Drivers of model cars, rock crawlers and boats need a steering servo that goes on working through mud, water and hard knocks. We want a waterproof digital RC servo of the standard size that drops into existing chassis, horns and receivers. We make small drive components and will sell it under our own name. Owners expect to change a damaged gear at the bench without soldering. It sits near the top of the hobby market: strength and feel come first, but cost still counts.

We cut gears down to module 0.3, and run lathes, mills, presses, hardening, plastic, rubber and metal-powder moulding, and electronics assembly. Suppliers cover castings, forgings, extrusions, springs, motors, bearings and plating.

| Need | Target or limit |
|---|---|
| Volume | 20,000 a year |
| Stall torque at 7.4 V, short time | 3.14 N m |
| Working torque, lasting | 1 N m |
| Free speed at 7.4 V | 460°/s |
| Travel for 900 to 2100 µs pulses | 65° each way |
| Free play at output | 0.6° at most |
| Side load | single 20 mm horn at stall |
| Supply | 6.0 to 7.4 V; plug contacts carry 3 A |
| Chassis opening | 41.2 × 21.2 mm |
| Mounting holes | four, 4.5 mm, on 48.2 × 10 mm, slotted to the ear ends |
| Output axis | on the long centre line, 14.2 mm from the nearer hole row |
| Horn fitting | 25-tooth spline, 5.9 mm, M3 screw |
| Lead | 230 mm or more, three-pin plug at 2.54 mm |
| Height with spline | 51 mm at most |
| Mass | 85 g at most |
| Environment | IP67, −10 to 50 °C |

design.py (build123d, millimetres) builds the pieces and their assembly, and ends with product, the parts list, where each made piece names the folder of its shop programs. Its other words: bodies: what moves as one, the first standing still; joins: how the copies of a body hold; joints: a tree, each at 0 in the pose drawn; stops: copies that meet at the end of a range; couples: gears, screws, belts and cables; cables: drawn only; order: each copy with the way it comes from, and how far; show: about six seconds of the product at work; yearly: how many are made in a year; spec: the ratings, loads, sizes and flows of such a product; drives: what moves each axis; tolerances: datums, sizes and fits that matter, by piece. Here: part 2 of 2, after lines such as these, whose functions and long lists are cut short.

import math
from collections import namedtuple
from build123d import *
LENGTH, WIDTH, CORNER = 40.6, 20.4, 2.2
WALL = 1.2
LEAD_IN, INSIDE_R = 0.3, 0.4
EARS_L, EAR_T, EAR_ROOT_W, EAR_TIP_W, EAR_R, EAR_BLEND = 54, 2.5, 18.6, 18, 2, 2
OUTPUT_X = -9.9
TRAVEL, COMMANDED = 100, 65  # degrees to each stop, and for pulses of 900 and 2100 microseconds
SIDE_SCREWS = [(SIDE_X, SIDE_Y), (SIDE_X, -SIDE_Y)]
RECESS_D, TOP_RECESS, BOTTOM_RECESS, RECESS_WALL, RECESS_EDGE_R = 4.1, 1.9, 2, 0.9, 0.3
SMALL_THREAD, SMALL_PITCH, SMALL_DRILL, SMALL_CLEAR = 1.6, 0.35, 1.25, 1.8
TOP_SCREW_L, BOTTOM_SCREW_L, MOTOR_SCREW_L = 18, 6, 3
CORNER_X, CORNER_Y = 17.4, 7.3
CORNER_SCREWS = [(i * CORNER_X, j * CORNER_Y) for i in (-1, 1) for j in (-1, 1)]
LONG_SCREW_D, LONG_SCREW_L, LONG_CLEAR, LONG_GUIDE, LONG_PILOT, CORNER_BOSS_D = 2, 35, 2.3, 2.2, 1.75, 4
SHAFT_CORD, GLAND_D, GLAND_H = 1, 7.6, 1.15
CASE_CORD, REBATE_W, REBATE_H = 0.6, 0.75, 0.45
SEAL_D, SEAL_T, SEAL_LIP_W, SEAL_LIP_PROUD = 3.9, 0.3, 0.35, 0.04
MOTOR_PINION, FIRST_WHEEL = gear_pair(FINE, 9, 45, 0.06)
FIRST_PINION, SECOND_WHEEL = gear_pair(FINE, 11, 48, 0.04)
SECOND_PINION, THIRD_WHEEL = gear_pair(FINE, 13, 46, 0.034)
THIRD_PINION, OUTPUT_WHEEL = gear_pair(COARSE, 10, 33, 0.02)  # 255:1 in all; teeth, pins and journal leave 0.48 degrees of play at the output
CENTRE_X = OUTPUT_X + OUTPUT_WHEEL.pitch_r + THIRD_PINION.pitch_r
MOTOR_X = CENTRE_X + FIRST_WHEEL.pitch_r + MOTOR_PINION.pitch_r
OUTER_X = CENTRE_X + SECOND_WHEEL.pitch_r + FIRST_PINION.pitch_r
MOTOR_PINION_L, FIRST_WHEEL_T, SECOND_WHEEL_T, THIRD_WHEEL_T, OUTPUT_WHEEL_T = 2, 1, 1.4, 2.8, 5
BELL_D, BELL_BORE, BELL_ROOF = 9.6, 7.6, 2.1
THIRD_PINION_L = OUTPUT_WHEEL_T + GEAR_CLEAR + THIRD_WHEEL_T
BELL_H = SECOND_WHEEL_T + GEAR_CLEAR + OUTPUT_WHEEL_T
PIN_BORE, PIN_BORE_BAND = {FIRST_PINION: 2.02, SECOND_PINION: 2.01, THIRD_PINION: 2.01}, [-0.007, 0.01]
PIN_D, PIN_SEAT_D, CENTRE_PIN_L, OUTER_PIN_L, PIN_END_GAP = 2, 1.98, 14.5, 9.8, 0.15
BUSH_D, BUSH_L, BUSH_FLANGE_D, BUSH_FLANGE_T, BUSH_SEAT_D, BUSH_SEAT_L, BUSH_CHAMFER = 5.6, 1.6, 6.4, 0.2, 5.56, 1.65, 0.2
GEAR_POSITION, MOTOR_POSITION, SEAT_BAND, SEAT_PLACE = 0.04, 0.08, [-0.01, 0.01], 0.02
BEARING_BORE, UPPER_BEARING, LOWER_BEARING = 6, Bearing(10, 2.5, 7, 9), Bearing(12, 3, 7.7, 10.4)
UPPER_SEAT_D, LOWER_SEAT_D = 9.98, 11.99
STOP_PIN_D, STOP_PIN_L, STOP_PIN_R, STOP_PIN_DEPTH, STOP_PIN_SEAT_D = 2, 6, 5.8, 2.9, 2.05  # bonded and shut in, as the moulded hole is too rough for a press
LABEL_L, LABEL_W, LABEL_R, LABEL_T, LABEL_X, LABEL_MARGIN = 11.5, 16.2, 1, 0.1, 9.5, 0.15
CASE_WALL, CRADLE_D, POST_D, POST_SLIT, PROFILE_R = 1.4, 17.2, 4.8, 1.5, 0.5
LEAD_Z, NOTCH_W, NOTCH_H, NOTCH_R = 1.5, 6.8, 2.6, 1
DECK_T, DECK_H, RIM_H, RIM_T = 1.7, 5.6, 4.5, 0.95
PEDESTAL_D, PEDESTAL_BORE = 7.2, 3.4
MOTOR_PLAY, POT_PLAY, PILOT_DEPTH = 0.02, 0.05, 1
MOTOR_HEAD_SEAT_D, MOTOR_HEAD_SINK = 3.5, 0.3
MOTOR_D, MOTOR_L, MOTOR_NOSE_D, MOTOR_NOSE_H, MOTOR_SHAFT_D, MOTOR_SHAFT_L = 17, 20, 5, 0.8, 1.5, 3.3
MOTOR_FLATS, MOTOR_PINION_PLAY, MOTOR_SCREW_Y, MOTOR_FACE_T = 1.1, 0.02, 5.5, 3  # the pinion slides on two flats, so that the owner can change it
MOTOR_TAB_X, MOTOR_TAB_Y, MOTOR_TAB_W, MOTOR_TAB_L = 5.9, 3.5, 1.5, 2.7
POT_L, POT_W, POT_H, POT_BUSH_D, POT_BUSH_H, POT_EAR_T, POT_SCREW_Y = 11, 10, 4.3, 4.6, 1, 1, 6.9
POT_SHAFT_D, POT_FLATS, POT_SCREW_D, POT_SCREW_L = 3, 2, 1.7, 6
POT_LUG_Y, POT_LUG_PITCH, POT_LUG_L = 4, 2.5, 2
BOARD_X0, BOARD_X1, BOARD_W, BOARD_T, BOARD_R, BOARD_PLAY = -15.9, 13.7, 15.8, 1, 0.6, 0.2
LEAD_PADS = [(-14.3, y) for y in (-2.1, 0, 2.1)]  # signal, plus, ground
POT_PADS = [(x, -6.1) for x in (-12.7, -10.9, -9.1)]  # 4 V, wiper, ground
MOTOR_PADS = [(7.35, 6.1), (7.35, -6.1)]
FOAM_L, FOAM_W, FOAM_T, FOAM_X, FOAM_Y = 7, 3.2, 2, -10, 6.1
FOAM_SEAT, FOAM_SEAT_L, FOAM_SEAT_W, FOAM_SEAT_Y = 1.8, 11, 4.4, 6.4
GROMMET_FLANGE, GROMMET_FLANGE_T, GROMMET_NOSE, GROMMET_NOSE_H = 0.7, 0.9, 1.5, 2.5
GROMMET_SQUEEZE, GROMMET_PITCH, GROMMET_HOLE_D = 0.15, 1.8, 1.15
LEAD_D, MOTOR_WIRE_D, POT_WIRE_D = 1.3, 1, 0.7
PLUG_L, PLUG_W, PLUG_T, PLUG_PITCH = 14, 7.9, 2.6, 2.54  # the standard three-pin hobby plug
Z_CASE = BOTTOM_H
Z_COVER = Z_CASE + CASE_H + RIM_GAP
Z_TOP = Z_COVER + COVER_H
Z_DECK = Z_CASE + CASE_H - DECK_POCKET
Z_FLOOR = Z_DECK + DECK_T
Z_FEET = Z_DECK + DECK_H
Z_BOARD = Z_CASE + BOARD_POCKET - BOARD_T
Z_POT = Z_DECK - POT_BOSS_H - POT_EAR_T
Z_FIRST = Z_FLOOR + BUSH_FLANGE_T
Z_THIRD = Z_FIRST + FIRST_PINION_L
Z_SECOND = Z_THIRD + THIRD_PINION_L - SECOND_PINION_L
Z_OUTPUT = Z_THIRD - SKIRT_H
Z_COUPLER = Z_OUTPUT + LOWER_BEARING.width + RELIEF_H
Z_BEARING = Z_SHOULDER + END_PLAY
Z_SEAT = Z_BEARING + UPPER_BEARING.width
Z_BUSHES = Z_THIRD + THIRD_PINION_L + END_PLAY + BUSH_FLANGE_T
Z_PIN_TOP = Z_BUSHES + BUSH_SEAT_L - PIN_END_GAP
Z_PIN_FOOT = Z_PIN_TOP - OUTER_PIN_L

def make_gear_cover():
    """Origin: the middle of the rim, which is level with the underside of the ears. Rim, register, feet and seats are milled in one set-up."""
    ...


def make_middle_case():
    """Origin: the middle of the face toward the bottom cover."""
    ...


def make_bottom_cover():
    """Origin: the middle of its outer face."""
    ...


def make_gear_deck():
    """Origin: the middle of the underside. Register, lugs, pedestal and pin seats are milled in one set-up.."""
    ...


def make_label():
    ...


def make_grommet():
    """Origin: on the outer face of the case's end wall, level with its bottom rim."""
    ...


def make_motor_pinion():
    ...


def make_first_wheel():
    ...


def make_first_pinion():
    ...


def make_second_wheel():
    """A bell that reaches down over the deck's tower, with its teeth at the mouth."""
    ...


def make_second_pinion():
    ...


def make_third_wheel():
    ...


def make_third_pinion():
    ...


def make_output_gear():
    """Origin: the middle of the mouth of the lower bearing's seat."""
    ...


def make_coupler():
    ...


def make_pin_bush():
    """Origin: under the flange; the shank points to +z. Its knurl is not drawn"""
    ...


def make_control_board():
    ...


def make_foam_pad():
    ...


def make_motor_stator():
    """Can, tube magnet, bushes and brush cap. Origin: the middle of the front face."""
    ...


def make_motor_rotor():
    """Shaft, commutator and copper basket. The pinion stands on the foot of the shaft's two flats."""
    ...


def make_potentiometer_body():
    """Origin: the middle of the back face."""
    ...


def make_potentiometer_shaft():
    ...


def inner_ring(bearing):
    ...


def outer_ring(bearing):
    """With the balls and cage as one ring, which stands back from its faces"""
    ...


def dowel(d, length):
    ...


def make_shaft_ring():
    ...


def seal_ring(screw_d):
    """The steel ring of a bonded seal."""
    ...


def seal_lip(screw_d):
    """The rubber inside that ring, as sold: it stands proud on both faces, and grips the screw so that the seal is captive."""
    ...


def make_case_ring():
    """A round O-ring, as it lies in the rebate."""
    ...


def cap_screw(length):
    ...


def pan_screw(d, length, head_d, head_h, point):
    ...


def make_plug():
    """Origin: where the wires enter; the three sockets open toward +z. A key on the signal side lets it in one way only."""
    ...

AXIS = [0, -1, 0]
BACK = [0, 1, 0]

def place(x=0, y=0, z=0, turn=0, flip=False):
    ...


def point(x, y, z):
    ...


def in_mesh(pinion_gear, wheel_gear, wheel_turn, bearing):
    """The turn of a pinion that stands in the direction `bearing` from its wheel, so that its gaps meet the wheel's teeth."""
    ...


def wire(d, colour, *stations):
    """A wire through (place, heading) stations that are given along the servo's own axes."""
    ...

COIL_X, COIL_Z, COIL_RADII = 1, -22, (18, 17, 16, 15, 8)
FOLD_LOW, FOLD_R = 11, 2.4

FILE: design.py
def lead_wire(k, colour):
    """k: -1 signal, 0 plus, 1 ground. It lies flat on the board, and its bare end goes down through the pad."""
    pad, exit_z, bend, out = LEAD_PADS[k + 1], Z_CASE + LEAD_Z, 4.5, (-1, 0, 0)
    inside, outside = -LENGTH / 2 + CASE_WALL + GROMMET_FLANGE_T, -LENGTH / 2 - GROMMET_NOSE
    y, low = k * GROMMET_PITCH, PLUG_W / 2 - WIDTH / 2 + k * LEAD_D
    stations = [((*pad, Z_BOARD + BOARD_T + LEAD_D / 2), out), ((inside, y, exit_z), out), ((outside, y, exit_z), out),
                ((outside - bend, y - 1.5, exit_z - bend), (0, -0.5, -1)), ((outside - bend / 2, low, -10), (0.5, 0, -1))]
    x, z, way = COIL_X - COIL_RADII[0], COIL_Z, 1
    for r in COIL_RADII:
        stations += [((x, low, z), (0, 0, -way)), ((x + way * r, low, z - way * r), (way, 0, 0))]
        x, way = x + 2 * way * r, -way
    stations.append(((x, PLUG_W / 2 - WIDTH / 2 + k * PLUG_PITCH, z), (0, 0, -way)))
    return wire(LEAD_D, colour, *stations)


def pot_wire(k, colour):
    """Folded, so that the board, or the deck, comes 14 mm out of the case on its wires."""
    lug, pad = (OUTPUT_X + k * POT_LUG_PITCH, POT_LUG_Y, Z_POT - POT_LUG_L), POT_PADS[k + 1]
    y, down, across = pad[1] + 2 * FOLD_R, (0, 0, -1), (0, -1, 0)
    low_r = (lug[1] - y) / 2
    return wire(POT_WIRE_D, colour, (lug, down), ((*lug[:2], FOLD_LOW + low_r), down), ((lug[0], y + low_r, FOLD_LOW), across), ((lug[0], y, FOLD_LOW + low_r), (0, 0, 1)),
                ((lug[0], y - FOLD_R, FOLD_LOW + low_r + FOLD_R), across), ((lug[0], pad[1], FOLD_LOW + low_r), down), ((*pad, Z_BOARD + BOARD_T), down))


def motor_wire(k, colour):
    """From its tab across the end bay to the pad on the far side, so that the board swings out on its wires. The two cross one over the other."""
    pad, x, bend = MOTOR_PADS[k], MOTOR_X + MOTOR_TAB_X, 3.3
    side, z, under = math.copysign(1, pad[1]), Z_DECK - MOTOR_L - MOTOR_TAB_L + 1.4 * k * MOTOR_WIRE_D, Z_BOARD - MOTOR_WIRE_D / 2
    across, inward = (0, side, 0), (-1, 0, 0)
    return wire(MOTOR_WIRE_D, colour, ((x, side * (MOTOR_TAB_W / 2 - MOTOR_TAB_Y), z), across), ((x - MOTOR_WIRE_D, side * (MOTOR_TAB_Y - MOTOR_TAB_W / 2), (z + under) / 2 - MOTOR_WIRE_D / 4), across),
                ((x - MOTOR_WIRE_D - bend, pad[1], under), inward), ((*pad, under), inward))


PLUG_X = COIL_X - COIL_RADII[0] + 2 * sum(r * (-1) ** k for k, r in enumerate(COIL_RADII))
THIRD_TURN = in_mesh(THIRD_PINION, OUTPUT_WHEEL, 0, 0)
SECOND_TURN = in_mesh(SECOND_PINION, THIRD_WHEEL, THIRD_TURN, 0)
FIRST_TURN = in_mesh(FIRST_PINION, SECOND_WHEEL, SECOND_TURN, 180)
MOTOR_TURN = in_mesh(MOTOR_PINION, FIRST_WHEEL, FIRST_TURN, 0)

if __name__ == "__main__":
    bush, case_ring, foam_pad = make_pin_bush(), make_case_ring(), make_foam_pad()
    top_screw, bottom_screw = cap_screw(TOP_SCREW_L), cap_screw(BOTTOM_SCREW_L)
    long_screw = pan_screw(LONG_SCREW_D, LONG_SCREW_L, 3.8, 1.66, 1.6)
    pot_screw = pan_screw(POT_SCREW_D, POT_SCREW_L, 3.2, 1.41, 1.36)
    motor_screw = pan_screw(SMALL_THREAD, MOTOR_SCREW_L, 3.2, 1.3, 0.2)
    side_ring, side_lip, long_ring, long_lip = seal_ring(SMALL_THREAD), seal_lip(SMALL_THREAD), seal_ring(LONG_SCREW_D), seal_lip(LONG_SCREW_D)
    top_seats = [place(x, y, Z_TOP - TOP_RECESS) for x, y in SIDE_SCREWS]
    bottom_seats, corner_seats = [[place(x, y, BOTTOM_RECESS, flip=True) for x, y in screws] for screws in (SIDE_SCREWS, CORNER_SCREWS)]
    on_seal = Pos(0, 0, SEAL_T)
    assembly = Compound(children=[
        place(z=Z_CASE) * make_middle_case(),  # Middle case-1
        place(z=Z_COVER) * make_gear_cover(),  # Gear cover-1
        place() * make_bottom_cover(),  # Bottom cover-1
        place(z=Z_DECK) * make_gear_deck(),  # Gear deck-1
        place(LABEL_X, 0, Z_TOP - LABEL_T) * make_label(),  # Label-1
        place(OUTPUT_X, 0, Z_OUTPUT) * make_output_gear(),  # Output gear-1
        place(OUTPUT_X - STOP_PIN_R, 0, Z_THIRD + OUTPUT_WHEEL_T - STOP_PIN_DEPTH) * dowel(STOP_PIN_D, STOP_PIN_L),  # Stop pin-1
        place(OUTPUT_X, 0, Z_COUPLER) * make_coupler(),  # Coupler-1
        place(OUTPUT_X, 0, Z_OUTPUT) * inner_ring(LOWER_BEARING),  # Lower bearing inner ring-1
        place(OUTPUT_X, 0, Z_OUTPUT) * outer_ring(LOWER_BEARING),  # Lower bearing outer ring-1
        place(OUTPUT_X, 0, Z_BEARING) * inner_ring(UPPER_BEARING),  # Upper bearing inner ring-1
        place(OUTPUT_X, 0, Z_BEARING) * outer_ring(UPPER_BEARING),  # Upper bearing outer ring-1
        place(CENTRE_X, 0, Z_THIRD + THIRD_PINION_L, THIRD_TURN, flip=True) * make_third_pinion(),  # Third pinion-1
        place(CENTRE_X, 0, Z_THIRD + THIRD_PINION_L - THIRD_WHEEL_T, THIRD_TURN) * make_third_wheel(),  # Third wheel-1
        place(OUTER_X, 0, Z_SECOND, SECOND_TURN) * make_second_pinion(),  # Second pinion-1
        place(OUTER_X, 0, Z_SECOND + BELL_ROOF - BELL_H, SECOND_TURN) * make_second_wheel(),  # Second wheel-1
        place(CENTRE_X, 0, Z_FIRST, FIRST_TURN) * make_first_pinion(),  # First pinion-1
        place(CENTRE_X, 0, Z_FIRST, FIRST_TURN) * make_first_wheel(),  # First wheel-1
        place(MOTOR_X, 0, Z_DECK + MOTOR_SHAFT_L - MOTOR_PINION_L, MOTOR_TURN) * make_motor_pinion(),  # Motor pinion-1
        place(CENTRE_X, 0, Z_PIN_TOP - CENTRE_PIN_L) * dowel(PIN_D, CENTRE_PIN_L),  # Centre pin-1
        place(OUTER_X, 0, Z_PIN_FOOT) * dowel(PIN_D, OUTER_PIN_L),  # Outer pin-1
        place(CENTRE_X, 0, Z_FLOOR, flip=True) * bush,  # Pin bush-1
        *[place(x, 0, Z_BUSHES) * bush for x in (CENTRE_X, OUTER_X)],  # Pin bush
        place(MOTOR_X, 0, Z_DECK) * make_motor_stator(),  # Motor stator-1
        place(MOTOR_X, 0, Z_DECK, MOTOR_TURN) * make_motor_rotor(),  # Motor rotor-1
        *[place(MOTOR_X, y, Z_FLOOR - MOTOR_HEAD_SINK) * motor_screw for y in (MOTOR_SCREW_Y, -MOTOR_SCREW_Y)],  # Motor screw
        place(OUTPUT_X, 0, Z_POT) * make_potentiometer_body(),  # Potentiometer body-1
        place(OUTPUT_X, 0, Z_POT) * make_potentiometer_shaft(),  # Potentiometer shaft-1
        *[place(OUTPUT_X, y, Z_POT, flip=True) * pot_screw for y in (POT_SCREW_Y, -POT_SCREW_Y)],  # Potentiometer screw
        place(z=Z_BOARD) * make_control_board(),  # Control board-1
        *[place(FOAM_X, y, FOAM_SEAT) * foam_pad for y in (FOAM_Y, -FOAM_Y)],  # Foam pad
        place(-LENGTH / 2, 0, Z_CASE) * Rot(0, -90, -90) * make_grommet(),  # Grommet-1
        place(PLUG_X, PLUG_W / 2 - WIDTH / 2, COIL_Z, 90) * make_plug(),  # Plug-1
        place(OUTPUT_X, 0, Z_SEAT + GLAND_H / 2) * make_shaft_ring(),  # Shaft O-ring-1
        *[place(z=z) * case_ring for z in (Z_COVER - REBATE_H / 2, Z_CASE + REBATE_H / 2)],  # Case O-ring
        *[seat * side_ring for seat in top_seats + bottom_seats],  # Side seal ring
        *[seat * side_lip for seat in top_seats + bottom_seats],  # Side seal lip
        *[seat * long_ring for seat in corner_seats],  # Corner seal ring
        *[seat * long_lip for seat in corner_seats],  # Corner seal lip
        *[seat * on_seal * top_screw for seat in top_seats],  # Top screw
        *[seat * on_seal * bottom_screw for seat in bottom_seats],  # Bottom screw
        *[seat * on_seal * long_screw for seat in corner_seats],  # Long screw
    ])


# ================================================================ product
def made(folder, material, finish):
    return {"folder": folder, "material": material, "finish": finish}


def bought(name, material, finish, grams, **more):
    return {"bought": name, "material": material, "finish": finish, "grams": grams, **more}


def hinge(name, x, **more):
    return {"name": name, "type": "hinge", "on": "case", "moves": name, "at": point(x, 0, Z_SECOND), "axis": AXIS, **more}


def mesh(follows, drive, pinion_gear, wheel_gear, between):
    return {"follows": follows, "drive": drive, "ratio": -wheel_gear.teeth / pinion_gear.teeth, "between": between}


def put(*copies, way=AXIS, travel=25):
    return {"put": list(copies), "from": way, "travel": travel}


def with_seal(screw, seal, k, way):
    """A screw with its bonded seal pushed up under the head, which makes it captive."""
    return {"group": f"sealed {screw.lower()}", "steps": [{"put": [screw]}, put(f"{seal} ring-{k}", f"{seal} lip-{k}", way=way, travel=40)]}


def milled_seat(x, z, d, position=GEAR_POSITION):
    return {"at": [x, 0, z], "d": d, "size": SEAT_BAND, "position": position}


NYLON, GEAR_STEEL, BLACK = "PA6-GF30", "case-hardening steel 16MnCr5", "#14161f plastic"
MOTOR = "coreless DC motor 17 x 20, shaft 1.5 with two flats 1.1 apart, 7.4 V, 20000 rpm, stall 25 mNm at 7.4 A"
POTENTIOMETER = "servo potentiometer 5k linear, 220 degrees, 1 million cycles"
MR106, MR126 = "ball bearing MR106, 6 x 10 x 2.5", "ball bearing MR126, 6 x 12 x 3"
SIDE_SEAL, CORNER_SEAL = [f"bonded seal M{d}, {d} x {SEAL_D} x {SEAL_T}, stainless steel with nitrile lip" for d in (SMALL_THREAD, LONG_SCREW_D)]
SEALED_SCREWS = [*[(f"Top screw-{k}", "Side seal", k, BACK) for k in (1, 2)], *[(f"Bottom screw-{k}", "Side seal", k + 2, AXIS) for k in (1, 2)],
                 *[(f"Long screw-{k}", "Corner seal", k, AXIS) for k in (1, 2, 3, 4)]]

product = {
    "name": "Waterproof digital RC servo, 25T, steel gears",
    "yearly": 20000,
    "pieces": {
        "Middle case": made("middle_case", "aluminium 6063-T6", "#4252b0 anodised aluminium"),
        "Gear cover": made("gear_cover", NYLON, BLACK),
        "Bottom cover": made("bottom_cover", NYLON, BLACK),
        "Gear deck": made("gear_deck", NYLON, BLACK),
        "Label": made("label", "PET", "#050505 plastic"),
        "Output gear": made("output_gear", GEAR_STEEL, "nickel"),
        "Third pinion": made("third_pinion", GEAR_STEEL, "blackened steel"),
        "Third wheel": made("third_wheel", GEAR_STEEL, "blackened steel"),
        "Second pinion": made("second_pinion", GEAR_STEEL, "blackened steel"),
        "Second wheel": made("second_wheel", GEAR_STEEL, "blackened steel"),
        "First pinion": made("first_pinion", GEAR_STEEL, "blackened steel"),
        "First wheel": made("first_wheel", GEAR_STEEL, "blackened steel"),
        "Motor pinion": made("motor_pinion", "brass C360", "brass"),
        "Pin bush": made("pin_bush", "brass C360", "brass"),
        "Coupler": made("coupler", "acetal (POM)", "white plastic"),
        "Control board": made("control_board", "FR4", "green plastic"),
        "Foam pad": made("foam_pad", "foam", "dark grey foam"),
        "Grommet": made("grommet", "silicone", "black rubber"),
        # Motor, potentiometer and each ball bearing are bought as one unit, and listed as their standing and turning halves
        "Motor stator": bought(MOTOR, "steel, nickel plated", "nickel", 20, threads=[
            {"male": False, "d": SMALL_THREAD, "pitch": SMALL_PITCH, "from": [0, y, 0], "to": [0, y, 0.2 - MOTOR_FACE_T]} for y in (MOTOR_SCREW_Y, -MOTOR_SCREW_Y)]),
        "Motor rotor": bought(MOTOR, "copper and stainless steel", "copper", 1.5),
        "Potentiometer body": bought(POTENTIOMETER, "PBT", "dark green plastic", 1),
        "Potentiometer shaft": bought(POTENTIOMETER, "stainless steel", "steel", 0.5),
        # At 3.14 N m the mesh puts 300 N on the lower bearing (static rating 295 N) and 105 N on the upper one (220 N).
        "Lower bearing inner ring": bought(MR126, "bearing steel", "steel", 0.4),
        "Lower bearing outer ring": bought(MR126, "bearing steel", "steel", 0.9),
        "Upper bearing inner ring": bought(MR106, "bearing steel", "steel", 0.2),
        "Upper bearing outer ring": bought(MR106, "bearing steel", "steel", 0.4),
        "Centre pin": bought("needle roller 2 x 14.5, hardened and ground", "hardened steel, 60 HRC", "ground steel", 0.35),
        "Outer pin": bought("needle roller 2 x 9.8, DIN 5402, hardened and ground", "hardened steel, 60 HRC", "ground steel", 0.24),
        "Stop pin": bought("hardened dowel pin 2 m6 x 6, steel, ISO 8734", "hardened steel, 60 HRC", "ground steel", 0.15),
        "Plug": bought("servo plug, 3 pins at 2.54, keyed", "PA6", "black plastic", 0.6),  # comes crimped on its lead; its three contacts are not drawn
        "Case O-ring": bought("O-ring 34 x 0.6 NBR", "rubber NBR", "black rubber", 0.04),
        "Shaft O-ring": {"bought": "ORING 6x1", "material": "rubber NBR"},
        "Side seal ring": bought(SIDE_SEAL, "stainless steel 304", "blackened steel", 0.018),
        "Side seal lip": bought(SIDE_SEAL, "rubber NBR", "black rubber", 0.001),
        "Corner seal ring": bought(CORNER_SEAL, "stainless steel 304", "blackened steel", 0.015),
        "Corner seal lip": bought(CORNER_SEAL, "rubber NBR", "black rubber", 0.001),
        # The eight case screws are tightened to 150 N, which is 0.05 N m on M1.6
        "Top screw": {"bought": "ISO4762 M1.6x18, thread lock", "material": "stainless steel 304", "finish": "blackened steel"},
        "Bottom screw": {"bought": "ISO4762 M1.6x6, thread lock", "material": "stainless steel 304", "finish": "blackened steel"},
        "Long screw": {"bought": "TAPPING 2x35", "material": "stainless steel 304", "finish": "blackened steel"},
        "Motor screw": {"bought": "ISO7045 M1.6x3, thread lock"},
        "Potentiometer screw": {"bought": "TAPPING 1.7x6"},
    },
    "bodies": {
        "case": ["Middle case-1"],
        # The upper bearing's inner ring slides on its journal and is carried round by the load alone
        "output": ["Output gear-1", "Stop pin-1", "Coupler-1", "Potentiometer shaft-1", "Lower bearing outer ring-1", "Upper bearing inner ring-1"],
        "third gear": ["Third pinion-1", "Third wheel-1"],
        "second gear": ["Second pinion-1", "Second wheel-1"],
        "first gear": ["First pinion-1", "First wheel-1"],
        "motor": ["Motor rotor-1", "Motor pinion-1"],
    },
    # The low-friction grease (PAO with PTFE) on teeth, pins and shaft seal, and the heat paste round the motor and on its thermistor, are not drawn
    "joins": [
        ["Motor pinion-1", "Motor rotor-1", "glue"],  # a trace of low-strength thread lock; the flats carry the torque
        ["First pinion-1", "First wheel-1", "press"],
        ["Second pinion-1", "Second wheel-1", "press"],
        ["Third pinion-1", "Third wheel-1", "press"],
        ["Stop pin-1", "Output gear-1", "glue"],  # retaining compound
        ["Coupler-1", "Output gear-1", "press"],
        ["Coupler-1", "Potentiometer shaft-1", "press"],
        ["Lower bearing outer ring-1", "Output gear-1", "press"],
        ["Upper bearing outer ring-1", "Gear cover-1", "press"],
        ["Outer pin-1", "Gear deck-1", "press"],
        ["Pin bush-1", "Gear deck-1", "press"],
        ["Pin bush-2", "Gear cover-1", "press"],
        ["Pin bush-3", "Gear cover-1", "press"],
        ["Grommet-1", "Middle case-1", "glue"],  # bedded in silicone sealant, which also bonds it to the wires; its inner flange takes a pull on the lead
        # Pads and label stick by their own adhesive backing
        ["Foam pad-1", "Bottom cover-1", "glue"],
        ["Foam pad-2", "Bottom cover-1", "glue"],
        ["Label-1", "Gear cover-1", "glue"],
    ],
    # The output's range is that between its stops; the controller uses only the commanded part
    "joints": [hinge("output", OUTPUT_X, range=[-TRAVEL, TRAVEL]), hinge("third gear", CENTRE_X), hinge("second gear", OUTER_X), hinge("first gear", CENTRE_X), hinge("motor", MOTOR_X)],
    "stops": [{"joint": "output", "at": end, "between": ["Stop pin-1", "Gear cover-1"]} for end in (-TRAVEL, TRAVEL)],
    "couples": [
        mesh("third gear", "output", THIRD_PINION, OUTPUT_WHEEL, ["Third pinion-1", "Output gear-1"]),
        mesh("second gear", "third gear", SECOND_PINION, THIRD_WHEEL, ["Second pinion-1", "Third wheel-1"]),
        mesh("first gear", "second gear", FIRST_PINION, SECOND_WHEEL, ["First pinion-1", "Second wheel-1"]),
        mesh("motor", "first gear", MOTOR_PINION, FIRST_WHEEL, ["Motor pinion-1", "First wheel-1"]),
    ],
    # At 7.4 V: 25 mN m x 0.93 for lead, fuse and bridge x 255 x 0.6 for four meshes on plain pins gives 3.5 N m, and 3.14 N m while the meshes pass on 0.53 or more.
    # The current limit is trimmed at the final test so that the stall torque is 3.14 N m; the working load is a third of it.
    # Running free, the motor's 20,000 rpm give 470 degrees a second, and 60 degrees take 0.13 s.
    # The sealed case sheds only about 4 W, the loss at 1 N m, so "peak" is a short-time rating.
    "drives": [{"joint": "output", "by": ["Motor stator-1", "Motor rotor-1"], "rated": 1, "peak": 3.14, "speed": 460, "brake": False}],
    # Battery rail: 6.0 to 7.4 V from the receiver, by the red and black 22 AWG wires of the lead to J1 and the 8 A fuse F1. It feeds the gate driver U3
    #   and the bridge Q1 to Q4, which drives the motor through J3 and two 24 AWG wires, and returns through the shunt R11.
    # 4 V rail: from the regulator U2, 15 mA. It feeds the controller U1, the thermistor R17 at the motor's cradle and, through J2 and three thin wires,
    #   the potentiometer, whose wiper U1 reads.
    # Signal: the white wire of the lead, to U1. There is no brake or stop button: the servo stops when its supply is cut.
    # Protection: U1 reads the shunt in every PWM period and reckons the winding's heat from it, on top of the thermistor's reading. It allows up to 7 A for 0.5 s
    #   (25 J, 42 K in the winding), then 2 A, and less from 130 C in the winding or 70 C at the cradle. Over any 10 s the plug so carries at most 2.5 A rms
    #   of its 3 A. U1's comparator watches the battery rail through R18 and R19, and keeps both low sides off while it is under 4.7 V (trimmed at the final test),
    #   because U3 turns both high sides on when it locks out. The program is loaded separately
    "cables": [
        lead_wire(-1, "white"), lead_wire(0, "red"), lead_wire(1, "black"),
        pot_wire(-1, "red"), pot_wire(0, "white"), pot_wire(1, "black"),
        motor_wire(0, "red"), motor_wire(1, "black"),
    ],
    "order": [
        {"group": "motor", "steps": [{"put": ["Motor stator-1", "Motor rotor-1"]}, put("Motor pinion-1")]},
        # Motor and potentiometer come with their wires on
        {"group": "deck", "steps": [
            {"put": ["Gear deck-1"]}, put("Pin bush-1"), put("Outer pin-1"),
            put("@motor", way=BACK), put("Motor screw-1", "Motor screw-2"),
            put("Potentiometer body-1", "Potentiometer shaft-1", way=BACK, travel=35), put("Potentiometer screw-1", "Potentiometer screw-2", way=BACK)]},
        {"group": "first gear", "steps": [{"put": ["First wheel-1"]}, put("First pinion-1")]},
        {"group": "second gear", "steps": [{"put": ["Second wheel-1"]}, put("Second pinion-1")]},
        {"group": "third gear", "steps": [{"put": ["Third pinion-1"]}, put("Third wheel-1")]},
        {"group": "output gear", "steps": [
            {"put": ["Output gear-1"]}, put("Stop pin-1"), put("Coupler-1", way=BACK), put("Lower bearing inner ring-1", "Lower bearing outer ring-1", way=BACK)]},
        {"group": "gear cover", "steps": [
            {"put": ["Gear cover-1"]}, put("Pin bush-2", "Pin bush-3", way=BACK), put("Shaft O-ring-1", way=BACK),
            put("Upper bearing inner ring-1", "Upper bearing outer ring-1", way=BACK)]},
        {"group": "bottom cover", "steps": [{"put": ["Bottom cover-1"]}, put("Foam pad-1", "Foam pad-2"), put("Case O-ring-2")]},
        *[with_seal(*screw) for screw in SEALED_SCREWS],
        {"put": ["Middle case-1"]},
        put("@deck", travel=35),
        put("Centre pin-1"),
        put("@first gear"),
        put("@second gear"),
        put("@output gear"),  # with the potentiometer at mid track and the stop pin at mid travel
        put("@third gear"),
        put("Case O-ring-1"),
        put("@gear cover"),
        *[put(f"@sealed {screw.lower()}") for screw, *_ in SEALED_SCREWS[:2]],
        # On the bench the grommet is sealed onto the lead and the lead is soldered to the board. The potentiometer's wires are soldered outside the case,
        # board and grommet drop in together, and the motor's wires are soldered to the board's outer face.
        put("Control board-1", "Grommet-1", way=BACK),
        put("@bottom cover", way=BACK),
        *[put(f"@sealed {screw.lower()}", way=BACK, travel=40) for screw, *_ in SEALED_SCREWS[2:]],
        put("Label-1"),
        put("Plug-1", way=[0, 0, 1]),  # it comes crimped on the lead
    ],
    "show": [{"move": {"output": angle}, "seconds": seconds} for angle, seconds in ((50, 1), (-50, 1.5), (COMMANDED, 1.5), (-COMMANDED, 1.5), (0, 1))],
    "tolerances": {
        "Gear cover": {"datums": [[CORNER_X - CORNER_BOSS_D / 3, CORNER_Y, Z_FEET - Z_COVER], [OUTPUT_X + UPPER_SEAT_D / 2, 0, Z_SEAT - 1 - Z_COVER]],
                       "features": [{"at": [OUTPUT_X, 0, Z_SEAT - 1 - Z_COVER], "d": UPPER_SEAT_D, "size": SEAT_BAND},
                                    *[milled_seat(x, Z_BUSHES + BUSH_L / 2 - Z_COVER, BUSH_SEAT_D) for x in (CENTRE_X, OUTER_X)],
                                    *[{"at": [x, y, z - Z_COVER], "place": SEAT_PLACE} for x, y, z in (
                                        (0, WIDTH / 2 - WALL / 2, Z_COVER), (OUTPUT_X, UPPER_SEAT_D / 2 - LEAD_IN, Z_SEAT),
                                        (CENTRE_X, BUSH_FLANGE_D / 2, Z_BUSHES), (OUTER_X, BUSH_FLANGE_D / 2, Z_BUSHES))]]},
        "Gear deck": {"datums": [[0, CORNER_Y, 0], [OUTPUT_X + BEARING_BORE / 2, 0, Z_OUTPUT + 1 - Z_DECK]],
                      "features": [{"at": [OUTPUT_X, 0, Z_OUTPUT + 1 - Z_DECK], "d": BEARING_BORE, "size": SEAT_BAND},
                                   milled_seat(CENTRE_X, DECK_T / 2, BUSH_SEAT_D), milled_seat(OUTER_X, Z_SECOND - 1 - Z_DECK, PIN_SEAT_D),
                                   milled_seat(MOTOR_X, PILOT_DEPTH / 2, MOTOR_NOSE_D + MOTOR_PLAY, MOTOR_POSITION),
                                   *[{"at": [x, y, z - Z_DECK], "place": SEAT_PLACE} for x, y, z in (
                                       (CORNER_X - CORNER_BOSS_D / 3, CORNER_Y, Z_FEET), (OUTPUT_X, PEDESTAL_D / 2 - LEAD_IN, Z_OUTPUT), (OUTER_X, PIN_D, Z_SECOND))]]},
        **{f"{name} pinion": {"features": [{"at": [0, 0, 1], "d": PIN_BORE[gear], "size": PIN_BORE_BAND}]}
           for name, gear in (("First", FIRST_PINION), ("Second", SECOND_PINION), ("Third", THIRD_PINION))},
    },
    "spec": {"size": [EARS_L, None, WIDTH], "grams": 71, "volts": 7.4, "ip": 67, "celsius": [-10, 50],
             "work": [{"drive": "motor", "by": "motor", "out": "output", "travel": 1.4, "newtons": 3140, "rated": 25}],  # one motor turn, in degrees and N mm at stall
             "mates": [["Output gear-1", "M3"]],
             "loads": [{"joint": "output", "newton_metres": 3.14}]},
}
